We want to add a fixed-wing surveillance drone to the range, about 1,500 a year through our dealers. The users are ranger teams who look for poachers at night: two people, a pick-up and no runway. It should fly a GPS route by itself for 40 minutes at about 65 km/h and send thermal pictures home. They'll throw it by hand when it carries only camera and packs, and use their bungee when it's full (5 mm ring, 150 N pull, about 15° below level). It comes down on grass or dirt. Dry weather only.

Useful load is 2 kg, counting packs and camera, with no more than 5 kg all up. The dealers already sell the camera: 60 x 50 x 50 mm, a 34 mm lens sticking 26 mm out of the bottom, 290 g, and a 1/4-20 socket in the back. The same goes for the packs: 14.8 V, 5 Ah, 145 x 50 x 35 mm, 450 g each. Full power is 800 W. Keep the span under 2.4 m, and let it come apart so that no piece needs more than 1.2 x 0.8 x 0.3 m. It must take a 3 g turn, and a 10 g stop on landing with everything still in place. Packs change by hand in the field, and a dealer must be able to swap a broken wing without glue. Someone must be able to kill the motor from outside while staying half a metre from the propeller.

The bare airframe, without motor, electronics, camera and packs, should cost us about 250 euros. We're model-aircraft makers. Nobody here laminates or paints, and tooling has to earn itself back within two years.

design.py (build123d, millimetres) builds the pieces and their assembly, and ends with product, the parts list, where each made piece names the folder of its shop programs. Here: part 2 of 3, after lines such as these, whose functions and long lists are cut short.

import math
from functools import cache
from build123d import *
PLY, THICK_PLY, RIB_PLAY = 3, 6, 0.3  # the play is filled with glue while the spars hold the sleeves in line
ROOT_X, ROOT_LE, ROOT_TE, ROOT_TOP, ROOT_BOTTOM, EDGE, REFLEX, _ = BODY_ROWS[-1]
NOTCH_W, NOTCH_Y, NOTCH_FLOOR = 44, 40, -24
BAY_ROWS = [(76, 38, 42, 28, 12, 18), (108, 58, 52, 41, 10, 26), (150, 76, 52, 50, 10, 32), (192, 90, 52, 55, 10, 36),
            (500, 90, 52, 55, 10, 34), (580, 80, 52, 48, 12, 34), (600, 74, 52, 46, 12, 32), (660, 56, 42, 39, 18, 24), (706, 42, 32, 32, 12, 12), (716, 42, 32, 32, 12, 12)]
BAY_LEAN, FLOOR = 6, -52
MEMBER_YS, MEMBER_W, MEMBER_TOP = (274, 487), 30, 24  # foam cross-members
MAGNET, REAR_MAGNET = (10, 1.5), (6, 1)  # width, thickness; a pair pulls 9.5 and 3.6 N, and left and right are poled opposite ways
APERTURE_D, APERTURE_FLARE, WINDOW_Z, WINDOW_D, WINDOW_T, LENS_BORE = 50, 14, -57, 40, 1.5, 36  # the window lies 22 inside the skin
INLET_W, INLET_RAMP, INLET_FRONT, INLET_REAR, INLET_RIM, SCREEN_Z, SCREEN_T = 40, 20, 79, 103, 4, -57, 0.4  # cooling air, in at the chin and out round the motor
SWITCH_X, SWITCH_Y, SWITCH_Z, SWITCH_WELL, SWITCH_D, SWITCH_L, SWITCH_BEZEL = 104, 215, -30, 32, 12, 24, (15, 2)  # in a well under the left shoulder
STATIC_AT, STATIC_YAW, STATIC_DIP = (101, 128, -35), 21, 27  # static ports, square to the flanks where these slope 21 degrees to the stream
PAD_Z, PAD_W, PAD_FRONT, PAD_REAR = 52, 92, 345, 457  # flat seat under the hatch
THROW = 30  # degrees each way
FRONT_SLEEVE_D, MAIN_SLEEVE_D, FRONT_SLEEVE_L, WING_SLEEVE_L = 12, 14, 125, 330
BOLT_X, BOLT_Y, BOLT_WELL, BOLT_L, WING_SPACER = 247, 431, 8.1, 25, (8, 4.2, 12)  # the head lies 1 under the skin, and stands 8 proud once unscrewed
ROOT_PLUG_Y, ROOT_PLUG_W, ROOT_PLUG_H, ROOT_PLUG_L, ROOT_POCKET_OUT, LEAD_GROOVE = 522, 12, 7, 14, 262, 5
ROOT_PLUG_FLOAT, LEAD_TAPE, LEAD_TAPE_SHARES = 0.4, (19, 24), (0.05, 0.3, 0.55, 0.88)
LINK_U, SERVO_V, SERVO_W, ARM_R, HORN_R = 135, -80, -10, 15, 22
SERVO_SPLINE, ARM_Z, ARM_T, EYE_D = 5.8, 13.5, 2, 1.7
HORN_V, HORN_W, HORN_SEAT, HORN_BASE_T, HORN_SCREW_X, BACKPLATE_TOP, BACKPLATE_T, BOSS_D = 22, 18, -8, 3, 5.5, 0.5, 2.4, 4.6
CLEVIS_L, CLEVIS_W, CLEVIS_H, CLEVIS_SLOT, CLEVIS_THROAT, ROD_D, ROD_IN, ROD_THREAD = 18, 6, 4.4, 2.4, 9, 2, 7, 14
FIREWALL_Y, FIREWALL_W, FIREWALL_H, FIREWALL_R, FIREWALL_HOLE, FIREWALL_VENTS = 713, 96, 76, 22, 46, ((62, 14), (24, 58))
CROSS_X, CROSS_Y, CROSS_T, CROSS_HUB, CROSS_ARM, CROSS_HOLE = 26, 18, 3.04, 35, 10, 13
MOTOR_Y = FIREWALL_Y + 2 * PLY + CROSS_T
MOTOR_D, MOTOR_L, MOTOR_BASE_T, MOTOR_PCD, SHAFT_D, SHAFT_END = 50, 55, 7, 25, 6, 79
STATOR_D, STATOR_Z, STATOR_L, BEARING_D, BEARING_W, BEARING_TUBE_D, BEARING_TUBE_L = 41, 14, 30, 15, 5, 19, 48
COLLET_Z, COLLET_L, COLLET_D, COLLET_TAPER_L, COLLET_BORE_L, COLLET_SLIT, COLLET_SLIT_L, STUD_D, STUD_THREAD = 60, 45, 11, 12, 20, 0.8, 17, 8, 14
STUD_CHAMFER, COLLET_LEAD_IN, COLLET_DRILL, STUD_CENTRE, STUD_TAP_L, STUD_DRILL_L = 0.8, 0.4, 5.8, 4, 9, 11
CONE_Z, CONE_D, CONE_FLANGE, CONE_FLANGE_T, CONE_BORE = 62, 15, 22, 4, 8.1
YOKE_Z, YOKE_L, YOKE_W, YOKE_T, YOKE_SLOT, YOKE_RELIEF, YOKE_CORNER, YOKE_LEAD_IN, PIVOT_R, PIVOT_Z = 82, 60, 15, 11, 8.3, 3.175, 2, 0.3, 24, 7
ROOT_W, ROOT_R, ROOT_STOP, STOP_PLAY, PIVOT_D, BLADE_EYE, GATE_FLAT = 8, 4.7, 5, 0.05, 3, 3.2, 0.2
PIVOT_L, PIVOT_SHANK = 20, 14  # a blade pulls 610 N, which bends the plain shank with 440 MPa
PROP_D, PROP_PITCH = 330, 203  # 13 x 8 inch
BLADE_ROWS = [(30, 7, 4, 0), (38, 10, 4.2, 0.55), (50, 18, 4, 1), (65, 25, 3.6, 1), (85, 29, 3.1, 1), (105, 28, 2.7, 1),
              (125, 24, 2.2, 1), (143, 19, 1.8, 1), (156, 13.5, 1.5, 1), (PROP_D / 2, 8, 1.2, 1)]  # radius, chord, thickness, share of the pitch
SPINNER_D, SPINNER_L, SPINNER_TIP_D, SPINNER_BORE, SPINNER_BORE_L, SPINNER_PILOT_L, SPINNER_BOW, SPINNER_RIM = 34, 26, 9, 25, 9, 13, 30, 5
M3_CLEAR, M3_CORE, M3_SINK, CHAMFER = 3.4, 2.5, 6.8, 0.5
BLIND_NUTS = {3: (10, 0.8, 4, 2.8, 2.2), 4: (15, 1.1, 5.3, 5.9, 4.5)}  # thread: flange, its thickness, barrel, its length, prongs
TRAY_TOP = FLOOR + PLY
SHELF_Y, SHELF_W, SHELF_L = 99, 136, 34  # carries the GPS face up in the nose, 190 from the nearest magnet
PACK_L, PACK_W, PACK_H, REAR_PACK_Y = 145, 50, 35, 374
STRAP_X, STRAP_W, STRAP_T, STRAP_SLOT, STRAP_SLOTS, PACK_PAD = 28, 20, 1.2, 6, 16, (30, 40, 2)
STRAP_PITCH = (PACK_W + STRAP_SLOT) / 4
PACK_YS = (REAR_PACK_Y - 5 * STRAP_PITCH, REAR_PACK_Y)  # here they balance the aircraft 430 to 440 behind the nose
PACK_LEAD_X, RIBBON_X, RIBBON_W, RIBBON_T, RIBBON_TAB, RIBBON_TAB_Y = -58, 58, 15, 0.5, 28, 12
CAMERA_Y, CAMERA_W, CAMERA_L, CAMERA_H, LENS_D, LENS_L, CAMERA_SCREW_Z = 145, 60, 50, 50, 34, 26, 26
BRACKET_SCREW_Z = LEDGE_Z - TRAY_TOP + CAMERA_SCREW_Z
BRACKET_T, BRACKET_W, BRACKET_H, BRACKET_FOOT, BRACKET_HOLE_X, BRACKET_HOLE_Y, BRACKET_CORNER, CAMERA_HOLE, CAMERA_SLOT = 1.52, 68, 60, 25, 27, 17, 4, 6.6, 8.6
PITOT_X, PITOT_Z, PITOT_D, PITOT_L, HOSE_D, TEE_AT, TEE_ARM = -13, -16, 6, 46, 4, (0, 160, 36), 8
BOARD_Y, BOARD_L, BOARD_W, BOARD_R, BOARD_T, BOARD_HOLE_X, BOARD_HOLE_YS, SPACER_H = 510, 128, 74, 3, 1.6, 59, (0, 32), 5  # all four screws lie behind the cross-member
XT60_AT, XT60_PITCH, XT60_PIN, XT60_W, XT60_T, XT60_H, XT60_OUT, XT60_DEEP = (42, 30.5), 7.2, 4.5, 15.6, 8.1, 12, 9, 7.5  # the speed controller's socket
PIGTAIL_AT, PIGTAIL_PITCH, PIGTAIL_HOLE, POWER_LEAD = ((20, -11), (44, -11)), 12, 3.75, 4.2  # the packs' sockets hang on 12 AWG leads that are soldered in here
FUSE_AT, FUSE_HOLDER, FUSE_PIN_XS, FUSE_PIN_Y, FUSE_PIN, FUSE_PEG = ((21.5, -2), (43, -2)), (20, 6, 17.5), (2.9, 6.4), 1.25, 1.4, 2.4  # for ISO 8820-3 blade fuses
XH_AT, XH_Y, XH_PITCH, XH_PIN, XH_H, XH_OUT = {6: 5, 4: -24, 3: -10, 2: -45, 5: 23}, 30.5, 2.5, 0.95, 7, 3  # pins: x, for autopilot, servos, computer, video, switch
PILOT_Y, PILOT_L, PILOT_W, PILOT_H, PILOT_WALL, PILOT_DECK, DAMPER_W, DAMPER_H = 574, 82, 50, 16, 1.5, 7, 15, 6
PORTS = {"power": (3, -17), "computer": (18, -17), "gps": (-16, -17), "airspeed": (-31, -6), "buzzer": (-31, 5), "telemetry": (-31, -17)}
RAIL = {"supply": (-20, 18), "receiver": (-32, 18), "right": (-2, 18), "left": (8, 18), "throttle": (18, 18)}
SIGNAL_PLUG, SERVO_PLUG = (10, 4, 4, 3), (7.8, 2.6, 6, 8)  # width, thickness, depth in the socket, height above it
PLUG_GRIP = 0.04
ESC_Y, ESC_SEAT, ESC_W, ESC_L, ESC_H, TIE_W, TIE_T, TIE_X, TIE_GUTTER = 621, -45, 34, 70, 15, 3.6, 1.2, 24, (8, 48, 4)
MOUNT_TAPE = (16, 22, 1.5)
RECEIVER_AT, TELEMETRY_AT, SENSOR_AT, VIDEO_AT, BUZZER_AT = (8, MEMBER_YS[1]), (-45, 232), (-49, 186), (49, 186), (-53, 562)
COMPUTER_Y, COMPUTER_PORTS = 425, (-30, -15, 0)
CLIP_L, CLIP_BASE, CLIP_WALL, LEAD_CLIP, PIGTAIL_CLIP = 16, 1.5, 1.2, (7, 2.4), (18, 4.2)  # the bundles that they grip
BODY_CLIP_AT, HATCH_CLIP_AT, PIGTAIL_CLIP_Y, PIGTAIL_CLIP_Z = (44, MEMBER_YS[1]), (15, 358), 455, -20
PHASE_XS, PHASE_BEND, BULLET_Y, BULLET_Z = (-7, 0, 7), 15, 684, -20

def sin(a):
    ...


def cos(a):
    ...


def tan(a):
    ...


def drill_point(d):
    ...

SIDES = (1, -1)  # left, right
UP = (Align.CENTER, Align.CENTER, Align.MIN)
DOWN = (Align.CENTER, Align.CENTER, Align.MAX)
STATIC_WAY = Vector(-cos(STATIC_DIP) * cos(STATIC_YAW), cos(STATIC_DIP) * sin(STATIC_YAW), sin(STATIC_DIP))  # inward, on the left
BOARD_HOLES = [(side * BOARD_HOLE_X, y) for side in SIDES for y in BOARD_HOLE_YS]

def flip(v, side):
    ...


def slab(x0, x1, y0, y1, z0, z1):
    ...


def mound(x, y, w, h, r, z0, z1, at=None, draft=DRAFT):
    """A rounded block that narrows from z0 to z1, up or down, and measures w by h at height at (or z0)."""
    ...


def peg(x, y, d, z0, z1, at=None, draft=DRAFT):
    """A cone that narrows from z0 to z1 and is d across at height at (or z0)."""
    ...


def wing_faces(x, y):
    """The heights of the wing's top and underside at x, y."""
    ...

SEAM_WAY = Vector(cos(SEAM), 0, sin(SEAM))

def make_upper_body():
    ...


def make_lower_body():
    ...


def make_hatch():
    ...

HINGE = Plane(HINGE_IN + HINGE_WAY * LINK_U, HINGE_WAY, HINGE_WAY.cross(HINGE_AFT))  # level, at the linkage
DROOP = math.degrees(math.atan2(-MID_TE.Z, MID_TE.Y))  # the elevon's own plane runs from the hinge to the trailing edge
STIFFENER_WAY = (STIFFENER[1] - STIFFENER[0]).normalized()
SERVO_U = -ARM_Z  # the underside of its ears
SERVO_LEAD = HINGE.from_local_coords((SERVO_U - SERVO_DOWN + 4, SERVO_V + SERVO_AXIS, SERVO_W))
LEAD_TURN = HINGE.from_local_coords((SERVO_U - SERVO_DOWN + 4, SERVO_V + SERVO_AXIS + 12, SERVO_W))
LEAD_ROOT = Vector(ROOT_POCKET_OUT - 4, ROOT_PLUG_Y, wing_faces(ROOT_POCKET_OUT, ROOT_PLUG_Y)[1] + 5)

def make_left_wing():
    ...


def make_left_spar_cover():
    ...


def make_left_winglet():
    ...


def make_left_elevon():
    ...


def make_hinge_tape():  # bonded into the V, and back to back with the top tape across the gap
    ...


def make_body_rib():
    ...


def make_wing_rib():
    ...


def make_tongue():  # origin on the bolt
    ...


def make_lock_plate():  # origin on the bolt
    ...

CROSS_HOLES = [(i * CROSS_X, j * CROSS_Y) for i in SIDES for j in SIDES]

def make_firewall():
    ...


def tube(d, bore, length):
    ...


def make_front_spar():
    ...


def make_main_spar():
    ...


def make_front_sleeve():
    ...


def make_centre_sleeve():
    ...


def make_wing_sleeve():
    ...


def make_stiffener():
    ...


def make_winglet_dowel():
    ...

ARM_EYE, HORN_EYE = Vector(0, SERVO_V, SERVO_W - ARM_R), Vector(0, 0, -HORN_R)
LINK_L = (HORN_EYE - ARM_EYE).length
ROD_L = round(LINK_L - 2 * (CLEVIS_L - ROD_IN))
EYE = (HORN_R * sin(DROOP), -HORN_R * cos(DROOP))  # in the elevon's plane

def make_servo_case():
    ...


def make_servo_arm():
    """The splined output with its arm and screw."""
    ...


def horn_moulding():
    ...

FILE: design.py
def make_horn():
    with BuildPart() as horn:
        add(horn_moulding())
        with Locations(Plane.YZ * Pos(*EYE)):
            Cylinder(EYE_D / 2, 2 * ARM_T, mode=Mode.SUBTRACT)
    return horn.part


def make_backplate():
    with BuildPart() as plate:
        add(mound(0, HORN_V, HORN_W, HORN_W, 2, BACKPLATE_TOP, BACKPLATE_TOP - BACKPLATE_T, draft=1))
        add([peg(side * HORN_SCREW_X, HORN_V, BOSS_D, BACKPLATE_TOP - BACKPLATE_T, HORN_SEAT, draft=1) for side in SIDES])  # the screws draw the horn against these, not the foam
        fillet(plate.faces().filter_by(Plane.XY).sort_by(Axis.Z)[-2].inner_wires().edges(), 0.6)
        with Locations((HORN_SCREW_X, HORN_V, BACKPLATE_T), (-HORN_SCREW_X, HORN_V, BACKPLATE_T)):
            Hole(0.85)
    return plate.part


def make_pushrod():  # M2 at both ends
    with BuildPart() as rod:
        Cylinder(ROD_D / 2, ROD_L)
    return rod.part


def make_clevis():
    """The pin lies along x at the origin, the rod along +z."""
    with BuildPart() as clevis:
        with BuildSketch(Plane.YZ):
            Circle(CLEVIS_H / 2)
            Rectangle(CLEVIS_H, CLEVIS_THROAT + 2, align=(Align.CENTER, Align.MIN))
        extrude(amount=CLEVIS_W / 2, both=True)
        with Locations((0, 0, CLEVIS_L)):
            Cylinder(CLEVIS_H / 2 - 0.1, CLEVIS_L - CLEVIS_THROAT, align=DOWN)
            Hole(ROD_D / 2, CLEVIS_L - CLEVIS_THROAT + 1)
        Box(CLEVIS_SLOT, 2 * CLEVIS_H, 2 * CLEVIS_THROAT, mode=Mode.SUBTRACT)
        with Locations(Plane.YZ):
            Cylinder(0.8, CLEVIS_W, mode=Mode.SUBTRACT)  # M1.6 in the far cheek
            Cylinder(EYE_D / 2, CLEVIS_W, align=UP, mode=Mode.SUBTRACT)
    return clevis.part


# ---------------------------------------------------------------- motor, hub and propeller
MOTOR_HOLES = [(MOTOR_PCD / 2 * cos(a), MOTOR_PCD / 2 * sin(a)) for a in (45, 135, 225, 315)]


def make_motor_base():
    with BuildPart() as base:
        Cylinder(MOTOR_D / 2 - 0.5, MOTOR_BASE_T, align=UP)
        chamfer(base.edges().group_by(Axis.Z)[0], 1)
        Cylinder(BEARING_TUBE_D / 2, BEARING_TUBE_L, align=UP)
        Cylinder(SHAFT_D / 2 + 2, BEARING_TUBE_L, align=UP, mode=Mode.SUBTRACT)
        with Locations((0, 0, 0), (0, 0, BEARING_TUBE_L - BEARING_W)):
            Cylinder(BEARING_D / 2, BEARING_W, align=UP, mode=Mode.SUBTRACT)
        with Locations(*MOTOR_HOLES):
            Cylinder(1.5, MOTOR_BASE_T, align=UP, mode=Mode.SUBTRACT)
        with BuildSketch():
            with PolarLocations(MOTOR_D / 2 - 5, 4):
                SlotOverall(19, 5.5, rotation=90)  # air, and the three leads
        extrude(amount=MOTOR_BASE_T, mode=Mode.SUBTRACT)
    return base.part


def make_motor_stator():
    with BuildPart() as stator:
        with Locations((0, 0, STATOR_Z + STATOR_L / 2)):
            Cylinder(STATOR_D / 2, STATOR_L)
            Cylinder(STATOR_D / 2 - 2, STATOR_L + 8)  # end turns
            Hole(BEARING_TUBE_D / 2)
            with PolarLocations(STATOR_D / 2 - 3, 12):
                Box(9, 1.6, STATOR_L + 8, mode=Mode.SUBTRACT)
    return stator.part


def make_motor_bell():
    with BuildPart() as bell:
        with Locations((0, 0, MOTOR_L)):
            Cylinder(MOTOR_D / 2, MOTOR_L - MOTOR_BASE_T - 1, align=DOWN)
        chamfer(bell.edges().group_by(Axis.Z)[-1], 1.5)
        Cylinder(MOTOR_D / 2 - 1.8, MOTOR_L - 4, align=UP, mode=Mode.SUBTRACT)
        with Locations((0, 0, STATOR_Z)):
            with PolarLocations(STATOR_D / 2 + 1.8, 14):
                Box(2.8, 7.5, STATOR_L, align=UP)  # magnets
        with Locations((0, 0, BEARING_TUBE_L + 0.1)):
            Cylinder(SHAFT_D / 2 + 1.5, MOTOR_L - BEARING_TUBE_L - 1, align=UP)
        with Locations((0, 0, MOTOR_L)):
            Hole(SHAFT_D / 2)
            with PolarLocations(15, 6):
                Hole(4.5, 4)
    return bell.part


def make_motor_shaft():
    with BuildPart() as shaft:
        with Locations((0, 0, SHAFT_END)):
            Cylinder(SHAFT_D / 2, SHAFT_END + 6, align=DOWN)
        chamfer(shaft.edges().filter_by(GeomType.CIRCLE), 0.4)
    return shaft.part


def make_motor_collar():
    return tube(SHAFT_D + 4, SHAFT_D, 5)


def make_motor_bearing():  # 696: 6 x 15 x 5
    return tube(BEARING_D, SHAFT_D + 0.02, BEARING_W)


def cross_outline():
    reach, slant = math.hypot(CROSS_X, CROSS_Y), math.degrees(math.atan2(CROSS_Y, CROSS_X))
    with BuildSketch() as plan:
        Circle(CROSS_HUB / 2)
        for angle in (slant, -slant):
            SlotCenterToCenter(2 * reach, CROSS_ARM, rotation=angle)
        fillet(plan.vertices().filter_by(lambda v: math.hypot(v.X, v.Y) < CROSS_HUB / 2 + 0.1), 3)
        Circle(CROSS_HOLE / 2, mode=Mode.SUBTRACT)
        with Locations(*CROSS_HOLES):
            Circle(M3_CLEAR / 2, mode=Mode.SUBTRACT)
    return plan.sketch


def make_motor_cross():
    with BuildPart() as cross:
        extrude(cross_outline(), amount=CROSS_T)
        with Locations(*[(x, y, CROSS_T) for x, y in MOTOR_HOLES]):
            CounterSinkHole(M3_CLEAR / 2, M3_SINK / 2, counter_sink_angle=90)  # for ISO 10642 M3
    return cross.part


def make_collet():
    """At 6 N m on the nut it holds 5 N m on the shaft, with 185 MPa in the slit neck."""
    bore, stud, drilled = SHAFT_D / 2, STUD_D / 2, COLLET_BORE_L + 1
    with BuildPart() as collet:
        with BuildSketch(Plane.XZ):
            Polygon((bore + COLLET_LEAD_IN, 0), (COLLET_D / 2, 0), (stud, COLLET_TAPER_L), (stud, COLLET_L - STUD_CHAMFER), (stud - STUD_CHAMFER, COLLET_L), (0, COLLET_L),
                    (0, drilled + drill_point(COLLET_DRILL)), (COLLET_DRILL / 2, drilled), (COLLET_DRILL / 2, COLLET_BORE_L), (bore, COLLET_BORE_L), (bore, COLLET_LEAD_IN), align=None)
        revolve(axis=Axis.Z)
        with Locations((0, 0, COLLET_L)):
            CounterSinkHole(1.5, STUD_CENTRE / 2, STUD_TAP_L, 60)  # M3 for the spinner; the stud is M8
            Hole(M3_CORE / 2, STUD_DRILL_L)
        Box(2 * COLLET_D, COLLET_SLIT, COLLET_SLIT_L, align=UP, mode=Mode.SUBTRACT)
    return collet.part


CONE_L = YOKE_Z - CONE_Z
TAPER = (COLLET_D - STUD_D) / COLLET_TAPER_L  # on the diameter
CONE_MOUTH = COLLET_D - TAPER * (CONE_Z - COLLET_Z)
CONE_TAPER_L = (CONE_MOUTH - CONE_BORE) / TAPER


def make_cone():
    """Drawn onto the collet by the nut, it squeezes the shaft and backs the yoke."""
    flange, rise = CONE_L - CONE_FLANGE_T, (CONE_FLANGE - CONE_D) / 2
    with BuildPart() as cone:
        with BuildSketch(Plane.XZ):
            Polygon((CONE_MOUTH / 2, 0), (CONE_D / 2 - CHAMFER, 0), (CONE_D / 2, CHAMFER), (CONE_D / 2, flange - rise), (CONE_FLANGE / 2, flange), (CONE_FLANGE / 2, CONE_L),
                    (CONE_BORE / 2, CONE_L), (CONE_BORE / 2, CONE_TAPER_L), align=None)
        revolve(axis=Axis.Z)
    return cone.part


SLOT_END, SLOT_FLOOR = PIVOT_R - ROOT_STOP - STOP_PLAY, PIVOT_Z - ROOT_STOP - STOP_PLAY


def make_yoke():
    """Each slot's floor stops the blade open, and its end stops it folded. The pivots' lock nuts are set to touch, not to clamp."""
    with BuildPart() as yoke:
        with BuildSketch():
            RectangleRounded(YOKE_L, YOKE_W, YOKE_CORNER)
            Circle(CONE_BORE / 2, mode=Mode.SUBTRACT)
        extrude(amount=YOKE_T)
        chamfer(yoke.edges().filter_by(GeomType.CIRCLE).filter_by(lambda edge: edge.radius > YOKE_CORNER + 1), YOKE_LEAD_IN)
        with BuildSketch(Plane.XY.offset(SLOT_FLOOR)):
            with PolarLocations(SLOT_END, 2):
                Rectangle(YOKE_L / 2, YOKE_SLOT, align=(Align.MIN, Align.CENTER))
                with GridLocations(1, YOKE_SLOT - YOKE_RELIEF, 1, 2):
                    Circle(YOKE_RELIEF / 2)
        extrude(amount=YOKE_T, mode=Mode.SUBTRACT)
        with BuildSketch(Plane.XZ):
            with Locations((PIVOT_R, PIVOT_Z), (-PIVOT_R, PIVOT_Z)):
                Circle(PIVOT_D / 2 + 0.05)
        extrude(amount=YOKE_W, both=True, mode=Mode.SUBTRACT)
    return yoke.part


def blade_plane(radius, share):
    """A blade section's plane: x runs to its leading edge, y to its flat face."""
    angle = share * math.degrees(math.atan2(PROP_PITCH, 2 * math.pi * radius))
    return Plane((radius - PIVOT_R, 0, 0), (0, cos(angle), -sin(angle)), (1, 0, 0))


@cache
def make_blade():
    """The pivot lies along y at the origin, the blade along +x, aft is +z. The root's round runs clear; only its two flats meet the yoke.
    Blades are paired by weight within 0.02 g, and the rotor is balanced on a mandrel."""
    end = YOKE_L / 2 - PIVOT_R + 1
    with BuildPart() as root:
        with BuildSketch(Plane.XZ):
            Circle(ROOT_R)
            Polygon((0, -ROOT_R), (3, -ROOT_STOP), (end, -ROOT_STOP), (20, -1.2), (20, 1.2), (end, ROOT_STOP), (3, ROOT_STOP), (0, ROOT_R), align=None)
        extrude(amount=ROOT_W, both=True)
        with BuildSketch(Plane.YZ):
            lean = 2 * ROOT_R * tan(0.6)
            Polygon((ROOT_W / 2, 0), (ROOT_W / 2 - lean, 2 * ROOT_R), (lean - ROOT_W / 2, 2 * ROOT_R), (-ROOT_W / 2, 0), (lean - ROOT_W / 2, -2 * ROOT_R), (ROOT_W / 2 - lean, -2 * ROOT_R), align=None)
        extrude(amount=30, both=True, mode=Mode.INTERSECT)
        split(bisect_by=Plane.YZ.offset(GATE_FLAT - ROOT_R))
    sections = []
    for radius, chord, thick, share in BLADE_ROWS:
        ring = [(chord / 2 * cos(a), thick / 2 * sin(a) * (1 + 0.3 * share * cos(a)) - 0.3 * share * thick * sin(a) ** 2) for a in range(90, 450, 30)]
        sections.append(Wire([Edge.make_spline([blade_plane(radius, share).from_local_coords(p) for p in ring], periodic=True, parameters=list(range(13)))]))
    with BuildPart() as blade:
        add(Solid.make_loft(sections))
        add(root.part)
        add([mound(10.5, 0, 14, 3, 1.2, way * 6, way * 1.1, at=way * 1.1, draft=1) for way in SIDES], mode=Mode.SUBTRACT)  # cored to an even wall
        with Locations(Plane.XZ):
            Cylinder(BLADE_EYE / 2, 2 * ROOT_W, mode=Mode.SUBTRACT)
    return blade.part


def make_spinner():
    with BuildPart() as spinner:
        with BuildSketch(Plane.XZ):
            with BuildLine():
                RadiusArc((SPINNER_D / 2, SPINNER_RIM), (SPINNER_TIP_D / 2, SPINNER_L), -SPINNER_BOW)
                Polyline((SPINNER_TIP_D / 2, SPINNER_L), (0, SPINNER_L), (0, SPINNER_PILOT_L), (CONE_BORE / 2, SPINNER_PILOT_L),
                         (CONE_BORE / 2, SPINNER_BORE_L), (SPINNER_BORE / 2, SPINNER_BORE_L), (SPINNER_BORE / 2, 0), (SPINNER_D / 2, 0), (SPINNER_D / 2, SPINNER_RIM))
            make_face()
        revolve(axis=Axis.Z)
        with Locations((0, 0, SPINNER_L)):
            CounterSinkHole(M3_CLEAR / 2, M3_SINK / 2, counter_sink_angle=90)  # for ISO 10642 M3
    return spinner.part


# ---------------------------------------------------------------- equipment
def case(w, length, h, r=2):
    with BuildPart() as box:
        with BuildSketch():
            RectangleRounded(w, length, r)
        extrude(amount=h)
        chamfer(box.edges().group_by(Axis.Z)[-1], 0.6)
    return box.part


def plug(w, t, deep, out, grip=PLUG_GRIP):
    """A keyed plug, or with no grip the room for it; the socket's mouth is at z = 0."""
    with BuildPart() as body:
        with BuildSketch(Plane.XY.offset(-deep)):
            Rectangle(w + grip, t + grip)
            with Locations((w / 4, t / 2)):
                Rectangle(1, 1.2)
        extrude(amount=deep + out)
    return body.part


def loop(w, h, t, wide):
    """A band along the x axis, drawn tight round a bundle w by h that stands on z = 0."""
    with BuildPart() as band:
        with BuildSketch(Plane.YZ):
            with Locations((0, h / 2)):
                RectangleRounded(w + 2 * t, h + 2 * t, t)
                Rectangle(w, h, mode=Mode.SUBTRACT)
        extrude(amount=wide / 2, both=True)
    return band.part


def make_camera_bracket():
    """The upright's face lies at y = 0, the foot on z = 0."""
    with BuildPart() as bracket:
        with BuildSketch(Plane.YZ) as side:
            Polygon((0, 0), (BRACKET_FOOT, 0), (BRACKET_FOOT, BRACKET_T), (BRACKET_T, BRACKET_T), (BRACKET_T, BRACKET_H), (0, BRACKET_H), align=None)
            fillet(side.vertices().sort_by_distance((BRACKET_T, BRACKET_T))[0], BRACKET_T)
            fillet(side.vertices().sort_by_distance((0, 0))[0], 2 * BRACKET_T)
        extrude(amount=BRACKET_W / 2, both=True)
        fillet(bracket.edges().filter_by(Axis.Y).group_by(Axis.Z)[-1] + bracket.edges().filter_by(Axis.Z).group_by(Axis.Y)[-1], BRACKET_CORNER)
        with Locations((BRACKET_HOLE_X, BRACKET_HOLE_Y), (-BRACKET_HOLE_X, BRACKET_HOLE_Y)):
            Hole(M3_CLEAR / 2)
        with BuildSketch(Plane.XZ):
            with Locations((0, BRACKET_SCREW_Z)):
                SlotOverall(CAMERA_SLOT, CAMERA_HOLE, rotation=90)  # for the 1/4-20 UNC screw; the camera settles on its ledges
        extrude(amount=-BRACKET_T, mode=Mode.SUBTRACT)
    return bracket.part


def make_camera():
    with BuildPart() as camera:
        add(case(CAMERA_W, CAMERA_L, CAMERA_H, 4))
        Cylinder(LENS_D / 2, LENS_L, align=DOWN)
        with Locations((0, 0, -LENS_L)):
            Cone(LENS_D / 2 - 2, LENS_D / 2 - 5, 3, align=UP, mode=Mode.SUBTRACT)  # hood round the lens
        with Locations((0, 0, CAMERA_H)):
            with GridLocations(6, 1, 7, 1):
                Box(2.5, CAMERA_L - 12, 4, mode=Mode.SUBTRACT)  # cooling fins
        with Locations(Plane((0, CAMERA_L / 2, CAMERA_SCREW_Z), z_dir=(0, 1, 0))):
            Hole(6.35 / 2, 8)  # 1/4-20 UNC
    return camera.part


def make_window():  # bonded by its rim, it seals the bay
    with BuildPart() as window:
        Cylinder(WINDOW_D / 2, WINDOW_T, align=DOWN)
    return window.part


def make_inlet_screen():
    with BuildPart() as screen:
        with BuildSketch():
            RectangleRounded(INLET_W + 2 * INLET_RIM - 1, INLET_REAR - INLET_FRONT + 2 * INLET_RIM - 1, 5)
        extrude(amount=-SCREEN_T)
    return screen.part


def make_battery_pack():
    with BuildPart() as pack:
        Box(PACK_L, PACK_W, PACK_H, align=UP)
        fillet(pack.edges().filter_by(Axis.X, reverse=True), 4)
        with Locations((PACK_LEAD_X, 0, PACK_H)):
            add(case(18, 16, 10))  # the leads' sleeve
    return pack.part


def make_battery_strap():
    return loop(PACK_W, PLY + PACK_PAD[2] + PACK_H, STRAP_T, STRAP_W)


def make_battery_pad():
    with BuildPart() as pad:
        Box(*PACK_PAD, align=UP)
    return pad.part


def make_pull_ribbon():  # round one end of a pack; its tab peels the pack off the pad and lifts it out
    with BuildPart() as ribbon:
        add(loop(PACK_W, PACK_H, RIBBON_T, RIBBON_W))
        with Locations((0, RIBBON_TAB_Y, PACK_H)):
            Box(RIBBON_W, 2 * RIBBON_T, RIBBON_TAB, align=UP)
    return ribbon.part


def clip(w, h):
    """A stick-on clamp round a bundle w by h that runs along x."""
    with BuildPart() as clamp:
        Box(CLIP_L, w + 8, CLIP_BASE, align=UP)
        add(Pos(0, 0, CLIP_BASE) * loop(w, h, CLIP_WALL, CLIP_L / 2))
    return clamp.part


def make_lead_clip():
    return clip(*LEAD_CLIP)


def make_pigtail_clip():
    return clip(*PIGTAIL_CLIP)


def make_hose_tee():  # hangs in its three hoses
    with BuildPart() as tee:
        with Locations(Plane.YZ):
            Cylinder(HOSE_D / 2, 2 * TEE_ARM)
        with Locations(Plane.XZ):
            Cylinder(HOSE_D / 2 - 0.2, TEE_ARM, align=UP)
            Cylinder(0.8, TEE_ARM, align=UP, mode=Mode.SUBTRACT)
        with Locations(Plane.YZ):
            Cylinder(1, 2 * TEE_ARM, mode=Mode.SUBTRACT)
    return tee.part


def make_speed_controller():
    with BuildPart() as esc:
        Box(ESC_L, ESC_W, ESC_H, align=UP)
        chamfer(esc.edges().filter_by(Axis.Y).group_by(Axis.Z)[-1], 2)
        with Locations((0, 0, ESC_H)):
            with GridLocations(4, 1, 9, 1):
                Box(2, ESC_W - 10, 6, mode=Mode.SUBTRACT)  # heat sink
    return esc.part


def make_cable_tie():
    bundle = PLY + MOUNT_TAPE[2] + ESC_H
    with BuildPart() as tie:
        add(loop(ESC_W, bundle, TIE_T, TIE_W))
        with Locations((0, 0, bundle)):
            Box(6.2, 6.4, 4.6, align=UP)
    return tie.part


def make_bullet_plug():  # a mated pair in its sleeve
    return tube(5.5, 0, 26)


FUSE_PINS = [(i * x, j * FUSE_PIN_Y) for x in FUSE_PIN_XS for i in SIDES for j in SIDES]


def make_power_board():
    with BuildPart() as board:
        with BuildSketch():
            RectangleRounded(BOARD_L, BOARD_W, BOARD_R)
            with Locations(*BOARD_HOLES):
                Circle(1.6, mode=Mode.SUBTRACT)
            with Locations(XT60_AT):
                with GridLocations(XT60_PITCH, 1, 2, 1):
                    Circle(XT60_PIN / 2, mode=Mode.SUBTRACT)
            with Locations(*PIGTAIL_AT):
                with GridLocations(PIGTAIL_PITCH, 1, 2, 1):
                    Circle(PIGTAIL_HOLE / 2, mode=Mode.SUBTRACT)
            with Locations(*FUSE_AT):
                Circle(FUSE_PEG / 2, mode=Mode.SUBTRACT)
                with Locations(*FUSE_PINS):
                    Circle(FUSE_PIN / 2, mode=Mode.SUBTRACT)
            for pins, x in XH_AT.items():
                with Locations((x, XH_Y)):
                    with GridLocations(XH_PITCH, 1, pins, 1):
                        Circle(XH_PIN / 2, mode=Mode.SUBTRACT)
        extrude(amount=BOARD_T)
    return board.part


def xt60_outline(wall):
    with BuildSketch() as plan:
        Rectangle(XT60_W - 2 * wall, XT60_T - 2 * wall)
        chamfer(plan.vertices().group_by(Axis.X)[0], 2.6 - 0.6 * wall)  # the minus side
    return plan.sketch


def make_xt60(male, on_board):
    """The halves meet at z = 0, the male's shroud below and the female's body above. The packs' halves and the board's outlet are female."""
    back = -XT60_H if male else XT60_OUT
    with BuildPart() as half:
        extrude(xt60_outline(0), amount=back)
        extrude(xt60_outline(0.8 if male else 0.8 - PLUG_GRIP / 2), amount=-XT60_DEEP, mode=Mode.SUBTRACT if male else Mode.ADD)
        if on_board:
            with Locations((0, 0, back)):
                with GridLocations(XT60_PITCH, 1, 2, 1):
                    Cylinder(XT60_PIN / 2 - 0.1, BOARD_T + 1.5, align=DOWN if male else UP)
    return half.part


def make_fuse(grip=PLUG_GRIP):
    """A blade fuse, or with no grip the room for it; the holder's mouth is at z = 0."""
    with BuildPart() as fuse:
        Box(19.1, 5.1, 4, align=UP)
        Box(18.4 + grip, 3.8 + grip, 8.3, align=DOWN)
        with GridLocations(9.3, 1, 2, 1):
            Box(5.2, 0.65 + grip, 14.8, align=DOWN)
    return fuse.part


def make_fuse_holder():
    with BuildPart() as holder:
        Box(*FUSE_HOLDER, align=UP)
        add(Pos(0, 0, FUSE_HOLDER[2]) * make_fuse(0), mode=Mode.SUBTRACT)
        Cylinder(FUSE_PEG / 2 - 0.1, BOARD_T + 1.5, align=DOWN)
        with Locations(*FUSE_PINS):
            Cylinder(FUSE_PIN / 2 - 0.1, BOARD_T + 1.5, align=DOWN)
    return holder.part


def make_xh_plug(pins, grip=PLUG_GRIP):
    return plug(XH_PITCH * pins + 0.8, 4, XH_H - 2, XH_OUT, grip)


def make_xh_socket(pins):
    with BuildPart() as socket:
        Box(XH_PITCH * pins + 2.4, 5.8, XH_H, align=UP)
        add(Pos(0, 0, XH_H) * make_xh_plug(pins, 0), mode=Mode.SUBTRACT)
        with GridLocations(XH_PITCH, 1, pins, 1):
            Cylinder(XH_PIN / 2 - 0.1, BOARD_T + 1.5, align=DOWN)
    return socket.part


def make_spacer():
    return tube(6, 3.2, SPACER_H)


def make_signal_plug():
    return plug(*SIGNAL_PLUG)


def make_servo_plug():
    return plug(*SERVO_PLUG)


PILOT_SOCKETS = [(at, SIGNAL_PLUG) for at in PORTS.values()] + [(at, SERVO_PLUG) for at in RAIL.values()]


def pilot_sockets():
    return [slab(x - w / 2 - 0.8, x + w / 2 + 0.8, y - t / 2 - 0.8, y + t / 2 + 1.4, PILOT_DECK, PILOT_H) for (x, y), (w, t, *_) in PILOT_SOCKETS]


def make_autopilot_case():
    with BuildPart() as shell:
        add(case(PILOT_L, PILOT_W, PILOT_H, 6))
        for wall, z in ((4, PILOT_WALL), (PILOT_WALL, PILOT_DECK - BOARD_T)):  # the board lies on the step
            with BuildSketch(Plane.XY.offset(z)):
                RectangleRounded(PILOT_L - 2 * wall, PILOT_W - 2 * wall, 6 - wall)
            extrude(amount=PILOT_H - PILOT_WALL - z, mode=Mode.SUBTRACT)
        add(pilot_sockets(), mode=Mode.SUBTRACT)
    return shell.part


def make_autopilot_board():
    with BuildPart() as board:
        with BuildSketch(Plane.XY.offset(PILOT_DECK)):
            RectangleRounded(PILOT_L - 2 * PILOT_WALL, PILOT_W - 2 * PILOT_WALL, 6 - PILOT_WALL)
        extrude(amount=-BOARD_T)
        for x, y, w in ((-10, -4, 14), (17, -3, 4), (17, 5, 4), (28, -14, 5)):  # processor, gyros, accelerometers, barometer
            with Locations((x, y, PILOT_DECK)):
                Box(w, w, 1.4, align=UP)
        add(pilot_sockets())
        add([Pos(*at, PILOT_H) * plug(*size, 0) for at, size in PILOT_SOCKETS], mode=Mode.SUBTRACT)
    return board.part


def make_root_plug():  # three contacts at 2.54 mm
    with BuildPart() as body:
        Box(ROOT_PLUG_W, ROOT_PLUG_H, ROOT_PLUG_L, align=UP)
        Box(SERVO_PLUG[0], SERVO_PLUG[1], SERVO_PLUG[2], align=DOWN)
        chamfer(body.edges().group_by(Axis.Z)[0], 0.6)
    return body.part


def make_root_socket():
    with BuildPart() as body:
        Box(ROOT_PLUG_W, ROOT_PLUG_H, ROOT_PLUG_L, align=DOWN)
        Box(SERVO_PLUG[0] + 2 * ROOT_PLUG_FLOAT, SERVO_PLUG[1] + 2 * ROOT_PLUG_FLOAT, SERVO_PLUG[2] + 0.5, align=DOWN, mode=Mode.SUBTRACT)
    return body.part


def make_damping_pad():
    return case(DAMPER_W, DAMPER_W, DAMPER_H)


def make_mounting_tape():
    with BuildPart() as tape:
        Box(*MOUNT_TAPE, align=UP)
    return tape.part


RECEIVER, TELEMETRY, VIDEO, SENSOR, GPS, BUZZER = (24, 40, 12), (24, 48, 10), (20, 30, 10), (18, 24, 10), (38, 38, 11), (22, 7)
COMPUTER, COMPUTER_HEADER_Y, COMPUTER_HEADER_H = (85, 56, 1.6), -22, 8


def radio(size, aerial_y, aerial):
    with BuildPart() as unit:
        add(case(*size))
        with Locations((0, aerial_y, size[2])):
            Cylinder(4, 9, align=UP)  # SMA nut
            Cylinder(3, aerial, align=UP)
        fillet(unit.edges().group_by(Axis.Z)[-1], 2)
    return unit.part


def make_receiver():
    with BuildPart() as receiver:
        add(case(*RECEIVER))
        for side in SIDES:
            with Locations(Plane((side * 6, RECEIVER[1] / 2 - 2, RECEIVER[2] / 2), z_dir=(side, 2, 1))):
                Cylinder(1, 45, align=UP)  # two aerials in their sleeves
    return receiver.part


def make_telemetry_radio():
    return radio(TELEMETRY, 16, 50)


def make_video_transmitter():
    with BuildPart() as unit:
        add(radio(VIDEO, -8, 45))
        add(Pos(0, 8, VIDEO[2]) * plug(*SIGNAL_PLUG, 0), mode=Mode.SUBTRACT)
    return unit.part


def make_airspeed_sensor():
    with BuildPart() as sensor:
        add(case(*SENSOR))
        with Locations(Plane((0, -SENSOR[1] / 2, SENSOR[2] / 2), (1, 0, 0), (0, -1, 0))):
            with GridLocations(6, 1, 2, 1):
                Cylinder(1, 5, align=UP)  # barbs for the pitot's hose and the static one; the barometer sits on the static side
    return sensor.part


def make_gps():
    with BuildPart() as gps:
        add(case(*GPS, 6))
    return gps.part


def make_computer():
    with BuildPart() as computer:
        add(case(*COMPUTER, 3))
        for x, y, w, length, h in ((33, 18, 19, 15, 15), (33, 0, 19, 15, 15), (32, -18, 21, 16, 13), (-10, 2, 15, 15, 3), (-12, 22, 15, 11, 6), (-15, COMPUTER_HEADER_Y, 46, 7, COMPUTER_HEADER_H)):
            with Locations((x, y, COMPUTER[2] - 0.6)):
                Box(w, length, h + 0.6, align=UP)  # sockets, processor and header
        add([Pos(x, COMPUTER_HEADER_Y, COMPUTER[2] + COMPUTER_HEADER_H) * plug(*SIGNAL_PLUG, 0) for x in COMPUTER_PORTS], mode=Mode.SUBTRACT)
    return computer.part


def make_safety_switch():
    """The skin lies at z = 0, the body below it."""
    with BuildPart() as switch:
        Cylinder(SWITCH_BEZEL[0] / 2, SWITCH_BEZEL[1], align=UP)
        chamfer(switch.edges().group_by(Axis.Z)[-1], 0.6)
        Cylinder(SWITCH_D / 2 - 1.5, SWITCH_BEZEL[1] + 2, align=UP)
        Cylinder(SWITCH_D / 2, SWITCH_L, align=DOWN)
    return switch.part


def make_buzzer():
    with BuildPart() as buzzer:
        Cylinder(BUZZER[0] / 2, BUZZER[1], align=UP)
        with Locations((0, 0, BUZZER[1])):
            Hole(1.5, 2)
    return buzzer.part


def block_magnet(w, t):
    with BuildPart() as magnet:
        Box(w, w, t, align=UP)
    return magnet.part


def make_magnet():
    return block_magnet(*MAGNET)


def make_rear_magnet():
    return block_magnet(*REAR_MAGNET)


# ---------------------------------------------------------------- fasteners
CAP_HEADS = {1.6: (3, 1.5), 3: (5.5, 2.5), 4: (7, 3), 6.35: (9.5, 4.76)}  # ISO 4762 and 1/4 inch: head, key


def cap_screw(d, length):
    head, key = CAP_HEADS[d]
    with BuildPart() as screw:
        Cylinder(head / 2, d, align=UP)
        Cylinder(d / 2, length, align=DOWN)
        chamfer(screw.edges().group_by(Axis.Z)[0] + screw.edges().group_by(Axis.Z)[-1], d / 10)
        with BuildSketch(Plane.XY.offset(d)):
            RegularPolygon(key / 2, 6, major_radius=False)
        extrude(amount=-0.55 * d, mode=Mode.SUBTRACT)
    return screw.part


def countersunk_screw(length):  # ISO 10642 M3
    with BuildPart() as screw:
        Cone(1.5, 3.36, 1.86, align=DOWN)
        Cylinder(1.5, length, align=DOWN)
        with BuildSketch():
            RegularPolygon(1, 6, major_radius=False)
        extrude(amount=-1.3, mode=Mode.SUBTRACT)
    return screw.part


def make_horn_screw():  # tapping screw 2.2 x 9.5
    with BuildPart() as screw:
        Cylinder(2.1, 1.8, align=UP)
        fillet(screw.edges().group_by(Axis.Z)[-1], 0.8)
        Cylinder(1.1, 7.75, align=DOWN)
        with Locations((0, 0, -7.75)):
            Cone(0.2, 1.1, 1.75, align=DOWN)
        with Locations((0, 0, 1.8)):
            for turn in (0, 90):
                Box(2.2, 0.5, 1.8, rotation=(0, 0, turn), mode=Mode.SUBTRACT)
    return screw.part


def nut(d, flats, h, collar=0):
    with BuildPart() as part:
        with BuildSketch():
            RegularPolygon(flats / 2, 6, major_radius=False)
        extrude(amount=h)
        if collar:
            Cylinder(flats / 2 - 0.15, h + collar, align=UP)
        Hole(d / 2)
    return part.part


PROP_WASHER = (16, 8.4, 1.6)  # ISO 7089 M8


def washer(d, bore, t):
    with BuildPart() as ring:
        Cylinder(d / 2, t, align=UP)
        Hole(bore / 2)
    return ring.part

def blind_nut(m):
    """Its flange seats on the wood at z = 0; barrel and prongs point to -z."""
    flange, t, barrel, length, prong = BLIND_NUTS[m]
    with BuildPart() as part:
        Cylinder(flange / 2, t, align=UP)
        Cylinder(barrel / 2, length, align=DOWN)
        for turn in range(0, 360, 90):
            with BuildSketch(Plane.XZ.rotated((0, 0, turn))):
                Polygon((0.3 * flange, 0), (0.45 * flange, -prong), (0.48 * flange, 0), align=None)
            extrude(amount=t / 2, both=True)
        Hole(m / 2)
    return part.part


# ---------------------------------------------------------------- places
LIFT = PROP_D / 2
AIR = Pos(0, 0, LIFT)
AXIS = AIR * Plane((0, MOTOR_Y, 0), (1, 0, 0), (0, 1, 0)).location  # z aft along the shaft
WALL = AXIS * Pos(0, 0, FIREWALL_Y - MOTOR_Y)  # the firewall's front face
HUB = AXIS * Rot(0, 0, -90)  # x up along the first blade
FORE = AXIS * Rot(180, 0, 0)  # z forward from the motor's base
BLADES = [HUB * Rot(0, 0, turn) * Pos(PIVOT_R, 0, YOKE_Z + PIVOT_Z) for turn in (0, 180)]
BOARD_TOP = TRAY_TOP + SPACER_H + BOARD_T
PILOT_TOP = TRAY_TOP + DAMPER_H + PILOT_H
ON_TAPE, UNDER_HATCH = TRAY_TOP + MOUNT_TAPE[2], PAD_Z - MOUNT_TAPE[2]
ESC_Z, PACK_Z = ESC_SEAT + PLY + MOUNT_TAPE[2], TRAY_TOP + PACK_PAD[2]
PLUG_Z = PACK_Z + PACK_H + PACK_PAD[2] + XT60_T / 2  # each pack's plug and socket lie on a pad on top of it, and lift off on their leads
PACK_PLUGS = [AIR * Plane((0, y, PLUG_Z), (0, -1, 0), (-1, 0, 0)).location for y in PACK_YS]
BAY_HALF = BAY_ROWS[4][1]
PIGTAIL_CLIP_AT = Plane((BAY_HALF + (PIGTAIL_CLIP_Z - 1) * tan(BAY_LEAN), PIGTAIL_CLIP_Y, PIGTAIL_CLIP_Z), (0, 1, 0), (-cos(BAY_LEAN), 0, sin(BAY_LEAN))).location  # on the bay's left wall
COMPUTER_AT = Location((0, COMPUTER_Y, UNDER_HATCH), (0, 180, 0))
COMPUTER_SOCKETS = [COMPUTER_AT * Pos(x, COMPUTER_HEADER_Y, COMPUTER[2] + COMPUTER_HEADER_H) for x in COMPUTER_PORTS]


def spanwise(x, y, z, side=1):
    """A place whose z runs out along the span."""
    return AIR * Plane((side * x, y, z), (0, 1, 0), (side, 0, 0)).location


def lying(at, way, side):
    return AIR * Plane(flip(at, side), z_dir=flip(way, side)).location


def on_groove(share, side):
    """A place on the wing's underside, that share of the way along the servo lead's groove."""
    along = (LEAD_TURN - LEAD_ROOT).normalized()
    at, ahead, aft = (Vector(p.X, p.Y, wing_faces(p.X, p.Y)[1] - 0.03) for p in (LEAD_ROOT + (LEAD_TURN - LEAD_ROOT) * share + step for step in (Vector(), along, Vector(0, 1, 0))))
    return AIR * Plane(flip(at, side), flip(ahead - at, side), flip((ahead - at).cross(aft - at), side)).location


def hinge(side):
    """The level frame at a wing's linkage; its x points left on both sides."""
    return AIR * Plane(flip(HINGE.origin, side), flip(HINGE.x_dir, side) * side, flip(HINGE.z_dir, side)).location


def elevon(side):
    return hinge(side) * Rot(-DROOP, 0, 0)


def servo(side, way):
    return hinge(side) * Plane((side * SERVO_U, SERVO_V, SERVO_W), way, (side, 0, 0)).location


def link(side, end=None):
    """The pushrod's middle, or a clevis pin at its servo (1) or horn (-1) end; z runs along the rod, x outward."""
    middle = hinge(side) * Plane((ARM_EYE + HORN_EYE) / 2, (side, 0, 0), HORN_EYE - ARM_EYE).location
    return middle if end is None else middle * Pos(0, 0, -end * LINK_L / 2) * Rot(180 * (end < 0), 0, 0)


def point(place, x=0, y=0, z=0):
    return [round(v, 3) for v in (place * Pos(x, y, z)).position]


def way(place, x=0, y=0, z=0):
    return [round(v, 5) for v in (place * Pos(x, y, z)).position - place.position]


def lead(d, finish, *corners_, hatch=0):
    """A cable through the corners, bent at three and a half diameters; its last `hatch` points move with the hatch."""
    points = [Vector(p) + Vector(0, 0, LIFT) for p in corners_]
    ways = [(b - a).normalized() for a, b in zip(points, points[1:])]
    backs = [0] + [3.5 * d * tan(a.get_angle(b) / 2) for a, b in zip(ways, ways[1:])] + [0]
    through = []
    for k, along in enumerate(ways):
        start, end = points[k] + along * backs[k], points[k + 1] - along * backs[k + 1]
        through += [(start, along), (end, along)] if (end - start).dot(along) > d else [((start + end) / 2 if 0 < k < len(ways) - 1 else start if k == 0 else end, along)]
    through = [stop for stop, before in zip(through, [None] + through) if not before or (stop[0] - before[0]).length > 0.1]
    return {"d": d, "finish": finish, "through": [["hatch" if k >= len(through) - hatch else "airframe", [round(v, 2) for v in at], [round(v, 3) for v in along]] for k, (at, along) in enumerate(through)]}


def rising(at, z):
    """From a plug's top straight up or down to z."""
    return at, (at[0], at[1], z)


def falling(at, z):
    return rising(at, z)[::-1]


def port(name):
    x, y = {**PORTS, **RAIL}[name]
    return x, PILOT_Y + y, PILOT_TOP + (SIGNAL_PLUG if name in PORTS else SERVO_PLUG)[3]


def xh(pins):
    return XH_AT[pins], BOARD_Y + XH_Y, BOARD_TOP + XH_H + XH_OUT


def xt60(pole):
    return XT60_AT[0] + pole * XT60_PITCH / 2, BOARD_Y + XT60_AT[1], BOARD_TOP + XT60_H + XT60_OUT


def computer_plug(k):
    return tuple((COMPUTER_SOCKETS[k] * Pos(0, 0, SIGNAL_PLUG[3])).position)


def harness():
    red, black, grey, orange, blue, white = (f"{colour} rubber" for colour in ("red", "black", "grey", "orange", "blue", "white"))
    esc_z, low, wall, sensor_front = ESC_Z + ESC_H / 2, ON_TAPE + SENSOR[2] / 2, -79, SENSOR_AT[1] - SENSOR[1] / 2 - 5  # leads run along the packs' ends, so that the packs lift out
    video_plug = (VIDEO_AT[0], VIDEO_AT[1] + 8, ON_TAPE + VIDEO[2] + SIGNAL_PLUG[3])
    cables = []
    for pole, colour in ((1, red), (-1, black)):  # packs, speed controller, buzzer
        half, buzzer = pole * XT60_PITCH / 2, Vector(port("buzzer")) + (0, pole, 0)
        cables += [lead(POWER_LEAD, colour, (PACK_LEAD_X + 9, y - half, PLUG_Z), (-XT60_OUT, y - half, PLUG_Z)) for y in PACK_YS]
        cables += [lead(POWER_LEAD, colour, *rising(xt60(pole), -5), (53 + half, 574, -5), (53 + half, ESC_Y + half, esc_z), (ESC_L / 2, ESC_Y + half, esc_z)),
                   lead(1.2, colour, *rising(tuple(buzzer), -16), *falling((BUZZER_AT[0], BUZZER_AT[1] + 6 + pole, ON_TAPE + BUZZER[1]), -16))]
    for k, (pack, pole, colour) in enumerate(((1, -1, red), (1, 1, black), (0, -1, black), (0, 1, red))):  # the sockets' leads, from the top one in the clip down
        (x, y), end = PIGTAIL_AT[1 - pack], PACK_YS[pack] + (-1 if colour == red else 1) * XT60_PITCH / 2
        run = (PIGTAIL_CLIP_AT * Pos(0, (k - 1.5) * PIGTAIL_CLIP[0] / 4, CLIP_BASE + POWER_LEAD / 2)).position
        inner = run.X - 6 * (colour == black)
        cables += [lead(POWER_LEAD, colour, *rising((x + pole * PIGTAIL_PITCH / 2, BOARD_Y + y, BOARD_TOP), run.Z), (run.X, BOARD_Y + y, run.Z), (run.X, PACK_YS[pack] + 54, run.Z),
                        (inner, end + 26, PLUG_Z), (inner, end, PLUG_Z), (XT60_H, end, PLUG_Z))]
    for x, colour in zip(PHASE_XS, (red, blue, black)):  # motor phases, up and back over the speed controller
        y, turn, over = ESC_Y - x, -ESC_L / 2 - PHASE_BEND, esc_z + 2 * PHASE_BEND
        cables += [lead(POWER_LEAD, colour, (-ESC_L / 2, y, esc_z), *rising((turn, y, esc_z), over), (x, y, over), (x, BULLET_Y - 18, BULLET_Z), (x, BULLET_Y - 13, BULLET_Z)),
                   lead(POWER_LEAD, colour, (x, BULLET_Y + 13, BULLET_Z), (x, BULLET_Y + 18, BULLET_Z), (0.7 * x, FIREWALL_Y, BULLET_Z), (0.7 * x, MOTOR_Y + STATOR_Z - 4, BULLET_Z))]
    for side, name in zip(SIDES, ("left", "right")):  # servos
        middle = ROOT_PLUG_H / 2
        in_wing = [Vector(ROOT_X + ROOT_PLUG_L, ROOT_PLUG_Y, middle), Vector(ROOT_X + 24, ROOT_PLUG_Y, middle), LEAD_ROOT, LEAD_TURN, SERVO_LEAD]
        cables += [lead(3, orange, *rising(port(name), middle), (side * 9, ROOT_PLUG_Y, middle), (side * (ROOT_X - ROOT_PLUG_L), ROOT_PLUG_Y, middle))]
        cables += [lead(1.3, colour, *[flip(p + (0, 0, 1.4 * core), side) for p in in_wing]) for core, colour in ((-1, black), (0, red), (1, orange))]
    for side in SIDES:  # static hoses, over the camera to the tee
        inner = Vector(STATIC_AT) + STATIC_WAY * PITOT_L
        cables += [lead(HOSE_D, white, *[flip(p, side) for p in (inner, inner + STATIC_WAY * 16, (44, *TEE_AT[1:]), (TEE_ARM, *TEE_AT[1:]))])]

    def to_hatch(k):
        """Through the clips on the cross-member and under the hatch, with a loop that lets the hatch lie on the left wing root; a pull ends at the clips."""
        across, (x, y), (hatch_x, hatch_y) = (1 - k) * LEAD_CLIP[0] / 3, BODY_CLIP_AT, HATCH_CLIP_AT
        z, hatch_z = MEMBER_TOP + CLIP_BASE + LEAD_CLIP[1] / 2, PAD_Z - CLIP_BASE - LEAD_CLIP[1] / 2
        return [(x + across, y + 30, z), (x + across, 305 - across, z), (hatch_x - across, 305 - across, hatch_z), (hatch_x - across, hatch_y + 18, hatch_z),
                (hatch_x - across, hatch_y + 24, 22), *falling(computer_plug(2 - k), 22)]

    return cables + [
        lead(HOSE_D, white, (PITOT_X, NOTCH_Y + PITOT_L, PITOT_Z), (PITOT_X, 102, PITOT_Z), (-40, 113, -26), (SENSOR_AT[0] + 3, 142, low), (SENSOR_AT[0] + 3, sensor_front, low)),
        lead(HOSE_D, white, (0, TEE_AT[1] - TEE_ARM, TEE_AT[2]), (0, 130, TEE_AT[2] - 2), (-46, 128, 28), (SENSOR_AT[0] - 3, 128, low), (SENSOR_AT[0] - 3, sensor_front, low)),
        lead(2.5, grey, *rising(xh(6), -13), *falling(port("power"), -13)),
        lead(2.5, red, *rising(xh(4), -8), *falling(port("supply"), -8)),
        lead(2.5, red, *rising(xh(2), -22), (wall, 505, -28), (wall, 215, -28), (-64, 203, -10), (20, 203, -6), *falling(video_plug, -6)),
        lead(3, black, *rising(xh(5), -16), (23, 520, -16), (68, 520, -20), (76, 490, -38), (76, 262, -38), (66, 244, -34), (66, SWITCH_Y, SWITCH_Z), (SWITCH_X - SWITCH_L, SWITCH_Y, SWITCH_Z)),
        lead(2.2, orange, *rising(port("throttle"), -11), *falling((18, ESC_Y + ESC_W / 2 - 3, ESC_Z + ESC_H), -11)),
        lead(2.2, orange, *rising(port("receiver"), 10), (-4, 515, MEMBER_TOP + 8), (-4, RECEIVER_AT[1] + RECEIVER[0] / 2, MEMBER_TOP + 8)),
        lead(2.2, grey, *rising(port("telemetry"), -14), (-62, 545, -14), (wall, 505, -16), (wall, 250, -16), *falling((TELEMETRY_AT[0] - 6, TELEMETRY_AT[1] - 10, ON_TAPE + TELEMETRY[2]), -16)),
        lead(2, grey, *rising(port("airspeed"), -11), (-66, 552, -11), (wall, 520, -34), (wall, 212, -34), (-62, 196, -26), *falling((*SENSOR_AT, ON_TAPE + SENSOR[2]), -24)),
        lead(2, black, *rising(port("gps"), -4), (-55, 545, -6), (wall, 505, -8), (wall, 200, -8), (-40, 180, 8), (-36, SHELF_Y, 8), (-GPS[0] / 2, SHELF_Y, 8)),
        lead(2, blue, (CAMERA_W / 2, CAMERA_Y + 20, -12), (39, CAMERA_Y + 20, -12), *falling((video_plug[0] - 3, *video_plug[1:]), -14)),
        lead(2, blue, (CAMERA_W / 2, CAMERA_Y + 20, -20), (64, CAMERA_Y + 20, -20), (72, 200, -43), (76, 230, -43), (76, 500, -43), (70, 536, -30), (66, 540, 20), *to_hatch(0), hatch=7),
        lead(2, grey, *rising(port("computer"), 20), *to_hatch(1), hatch=7),
        lead(2.5, red, *rising(xh(3), 14), *to_hatch(2), hatch=7)]


def copies(name, *numbers):
    return [f"{name}-{n}" for n in numbers]


def count(name, n):
    return copies(name, *range(1, n + 1))


def made(name, material, finish, **more):
    return {name: {"folder": name.lower().replace(" ", "_"), "material": material, "finish": finish, **more}}


def bought(name, what, material, finish, grams, **more):
    return {name: {"bought": what, "material": material, "finish": finish, "grams": grams, **more}}


def carbon(name, what, part):
    return bought(name, f"carbon fibre {what}", "carbon fibre", "black plastic", round(part.volume / 1000 * 1.55, 1))


def tapped(d, pitch, start, end, male=False):
    return {"male": male, "d": d, "pitch": pitch, "from": list(start), "to": list(end)}


def put(names, side=None, travel=30, **more):
    names = [names] if isinstance(names, str) else list(names)
    return {"put": names, **({"from": list(side), "travel": travel} if side else {}), **more}


ABOVE, BELOW, AHEAD, BEHIND = (0, 0, 1), (0, 0, -1), (0, -1, 0), (0, 1, 0)
PACK_PATH = [[0, 0, 1], [0, STRAP_PITCH, 0], [0, 0, 140]]  # the packs' front edges lie under the cross-member and the front spar
WINGS = [(1, "Left", 1), (2, "Right", -1)]  # copy number, name, side
MOULDINGS = ["Lower body", "Upper body", "Hatch", *[f"{hand} {name}" for _, hand, _ in WINGS for name in ("wing", "spar cover", "winglet", "elevon")]]
MOTOR = "brushless outrunner motor 50 x 55, 670 KV, shaft 6, 14.8 V 800 W"
SERVO = "hobby servo mini 24 g, metal gears, 6 V, 0.45 N m"
AUTOPILOT = "flight controller with gyros, accelerometers and barometer, 5 V 1.5 W"
CONTACTS = "brass contacts in a nylon housing"
MOTOR_PARTS = ["Motor base-1", "Motor stator-1", *count("Motor bearing", 2), "Motor bell-1", "Motor shaft-1", "Motor collar-1"]
TAPED = [("Receiver-1", "Upper body-1"), ("Buzzer-1", "Rear tray-1"), ("Telemetry radio-1", "Front tray-1"), ("Airspeed sensor-1", "Front tray-1"), ("Video transmitter-1", "Front tray-1"),
         ("GPS-1", "GPS shelf-1"), ("Computer-1", "Hatch-1"), ("Computer-1", "Hatch-1"), ("Speed controller-1", "Controller tray-1")]  # what each mounting tape holds, and on what
BODY_MAGNETS, HATCH_MAGNETS = [*count("Magnet", 2), *count("Rear magnet", 4)], [*copies("Magnet", 3, 4), *copies("Rear magnet", 5, 6, 7, 8)]


def lead_tapes(n):
    return count("Lead tape", n * len(LEAD_TAPE_SHARES))[-len(LEAD_TAPE_SHARES):]


def wing_joins(n, hand):
    wing, rib, body_rib, links = f"{hand} wing-1", f"Wing rib-{n}", f"Body rib-{n}", (f"Inner link rib-{n}", f"Outer link rib-{n}")
    glued = [(wing, other) for other in (rib, f"Front sleeve-{n + 2}", f"Wing sleeve-{n}", f"Stiffener-{n}", f"Lock plate-{n}", f"{hand} spar cover-1", f"{hand} winglet-1",
                                         f"Servo case-{n}", f"Hinge tape-{n}", f"Top tape-{n}", f"Wing spacer-{n}", *links, *copies("Winglet dowel", 2 * n - 1, 2 * n), *lead_tapes(n))]
    glued += [(f"{hand} winglet-1", dowel) for dowel in copies("Winglet dowel", 2 * n - 1, 2 * n)]
    glued += [(rib, other) for other in (f"Front sleeve-{n + 2}", f"Wing sleeve-{n}", f"Lock plate-{n}", f"Root plug-{n}")]
    glued += [(body_rib, other) for other in ("Upper body-1", "Lower body-1", f"Front sleeve-{n}", "Centre sleeve-1", f"Tongue-{n}", f"Root socket-{n}")]
    glued += [(f"Tongue-{n}", "Lower body-1"), (f"Tongue-{n}", "Upper body-1"), (f"Front sleeve-{n}", "Upper body-1"), (f"Hinge tape-{n}", f"{hand} elevon-1")]
    glued += [(f"Wing blind nut-{n}", f"Tongue-{n}"), (f"Wing washer-{n}", f"Wing spacer-{n}"), *[(link_, f"{name}-{n}") for link_ in links for name in ("Wing sleeve", "Stiffener")]]
    glued += [(f"Top tape-{n}", f"{hand} elevon-1"), (f"Top tape-{n}", f"Hinge tape-{n}"), (f"Torque tube-{n}", f"{hand} elevon-1"), (f"Torque tube-{n}", f"Horn-{n}")]
    glued += [(f"Clevis-{k}", other) for k in (2 * n - 1, 2 * n) for other in (f"Pushrod-{n}", f"Clevis screw-{k}")]  # removable thread lock
    return [[*pair, "glue"] for pair in glued]


def wing_joints(n, hand, side):
    name, axis = hand.lower(), way(hinge(side), 1)
    return [{"name": f"{name} elevon", "type": "hinge", "on": "airframe", "moves": f"{name} elevon", "at": point(hinge(side)), "axis": axis, "range": [-THROW, THROW], "flexes": f"Hinge tape-{n}"},
            {"name": f"{name} servo", "type": "hinge", "on": "airframe", "moves": f"{name} servo arm", "at": point(hinge(side), 0, SERVO_V, SERVO_W), "axis": axis},
            {"name": f"{name} pushrod", "type": "hinge", "on": f"{name} servo arm", "moves": f"{name} pushrod", "at": point(hinge(side), *ARM_EYE), "axis": axis}]


def wing_steps(n, hand, side):
    under, out, pair = way(hinge(side), 0, 0, -1), way(hinge(side), side), (2 * n - 1, 2 * n)
    return [{"group": f"{hand} elevon", "steps": [put(f"{hand} elevon-1"), put(f"Torque tube-{n}", way(elevon(side), 0, 0, -1)), put(f"Backplate-{n}", way(elevon(side), 0, 0, 1)), put(f"Horn-{n}", way(elevon(side), 0, 0, -1)),
                                                 put(copies("Horn screw", *pair), way(elevon(side), 0, 0, -1))]},
            {"group": f"{hand} pushrod", "steps": [put(f"Pushrod-{n}"), *[put(f"{name}-{k}", way(link(side), 0, 0, -end)) for k, end in zip(pair, SIDES) for name in ("Rod nut", "Clevis")]]},
            {"group": f"{hand} frame", "steps": [put(f"Wing sleeve-{n}"), put([f"Inner link rib-{n}", f"Outer link rib-{n}"], (side, 0, 0), 120), put(f"Stiffener-{n}", flip(STIFFENER_WAY, side), 140),
                                                put(f"Wing rib-{n}", (-side, 0, 0)), put([f"Root plug-{n}", f"Lock plate-{n}", f"Front sleeve-{n + 2}"], (side, 0, 0))]},  # the wing jig's waxed spars and tongue hold these in line
            {"group": f"{hand} wing", "steps": [
                put(f"{hand} wing-1"), put(f"Wing spacer-{n}", ABOVE), put(f"Wing washer-{n}", BELOW, 50), put([f"Servo case-{n}", f"Servo arm-{n}"], under, 40), put(lead_tapes(n), BELOW),
                put(copies("Winglet dowel", *pair), flip(SEAM_WAY, side)), put(f"{hand} winglet-1", flip(SEAM_WAY, side)),
                put(f"@{hand} elevon", under, 40), put(f"Top tape-{n}", ABOVE), put(f"Hinge tape-{n}", under), put(f"@{hand} pushrod", under), put(copies("Clevis screw", *pair), out, 10),
                put(f"@{hand} frame", BELOW, 60), put(f"{hand} spar cover-1", BELOW, 40)]}]


def wing_on_spars(n, hand, side):
    """The finished wing slides on the body's spars, as a spare does: the jigs for bodies and wings are set to one master."""
    out, far = (side, 0, 0), WING_SLEEVE_L + 20
    return [put(f"Body rib-{n}", out, far), put(f"Root socket-{n}", out, 70), put(f"@{hand} wing", out, far), put(f"Wing bolt-{n}", ABOVE, 40)]


if __name__ == "__main__":
    lower_body, upper_body, hatch = make_lower_body(), make_upper_body(), make_hatch()
    left_wing, left_cover, left_winglet, left_elevon = make_left_wing(), make_left_spar_cover(), make_left_winglet(), make_left_elevon()
    body_rib, wing_rib, tongue, lock_plate, firewall, magnet = make_body_rib(), make_wing_rib(), make_tongue(), make_lock_plate(), make_firewall(), make_magnet()
    front_spar, main_spar, front_sleeve, centre_sleeve, wing_sleeve = make_front_spar(), make_main_spar(), make_front_sleeve(), make_centre_sleeve(), make_wing_sleeve()
    stiffener, dowel, hinge_tape, horn, backplate = make_stiffener(), make_winglet_dowel(), make_hinge_tape(), make_horn(), make_backplate()
    servo_case, servo_arm, pushrod, clevis, blade = make_servo_case(), make_servo_arm(), make_pushrod(), make_clevis(), make_blade()
    small_nut, wing_nut, rod_nut, lock_nut, horn_screw, motor_screw = blind_nut(3), blind_nut(4), nut(2, 4, 1.6), nut(3, 5.5, 2.4, 1.6), make_horn_screw(), countersunk_screw(8)
    wing_bolt, clevis_screw, cross_screw, board_screw, bracket_screw, pivot_screw = (cap_screw(*size) for size in ((4, BOLT_L), (1.6, 6), (3, 10), (3, 10), (3, 6), (PIVOT_D, PIVOT_L)))
    bearing, spacer, damping_pad, mounting_tape, cable_tie = make_motor_bearing(), make_spacer(), make_damping_pad(), make_mounting_tape(), make_cable_tie()
    pack, pack_pad, strap = make_battery_pack(), make_battery_pad(), make_battery_strap()
    xt60_socket, xt60_plug, signal_plug, servo_plug = make_xt60(male=True, on_board=False), make_xt60(male=False, on_board=False), make_signal_plug(), make_servo_plug()
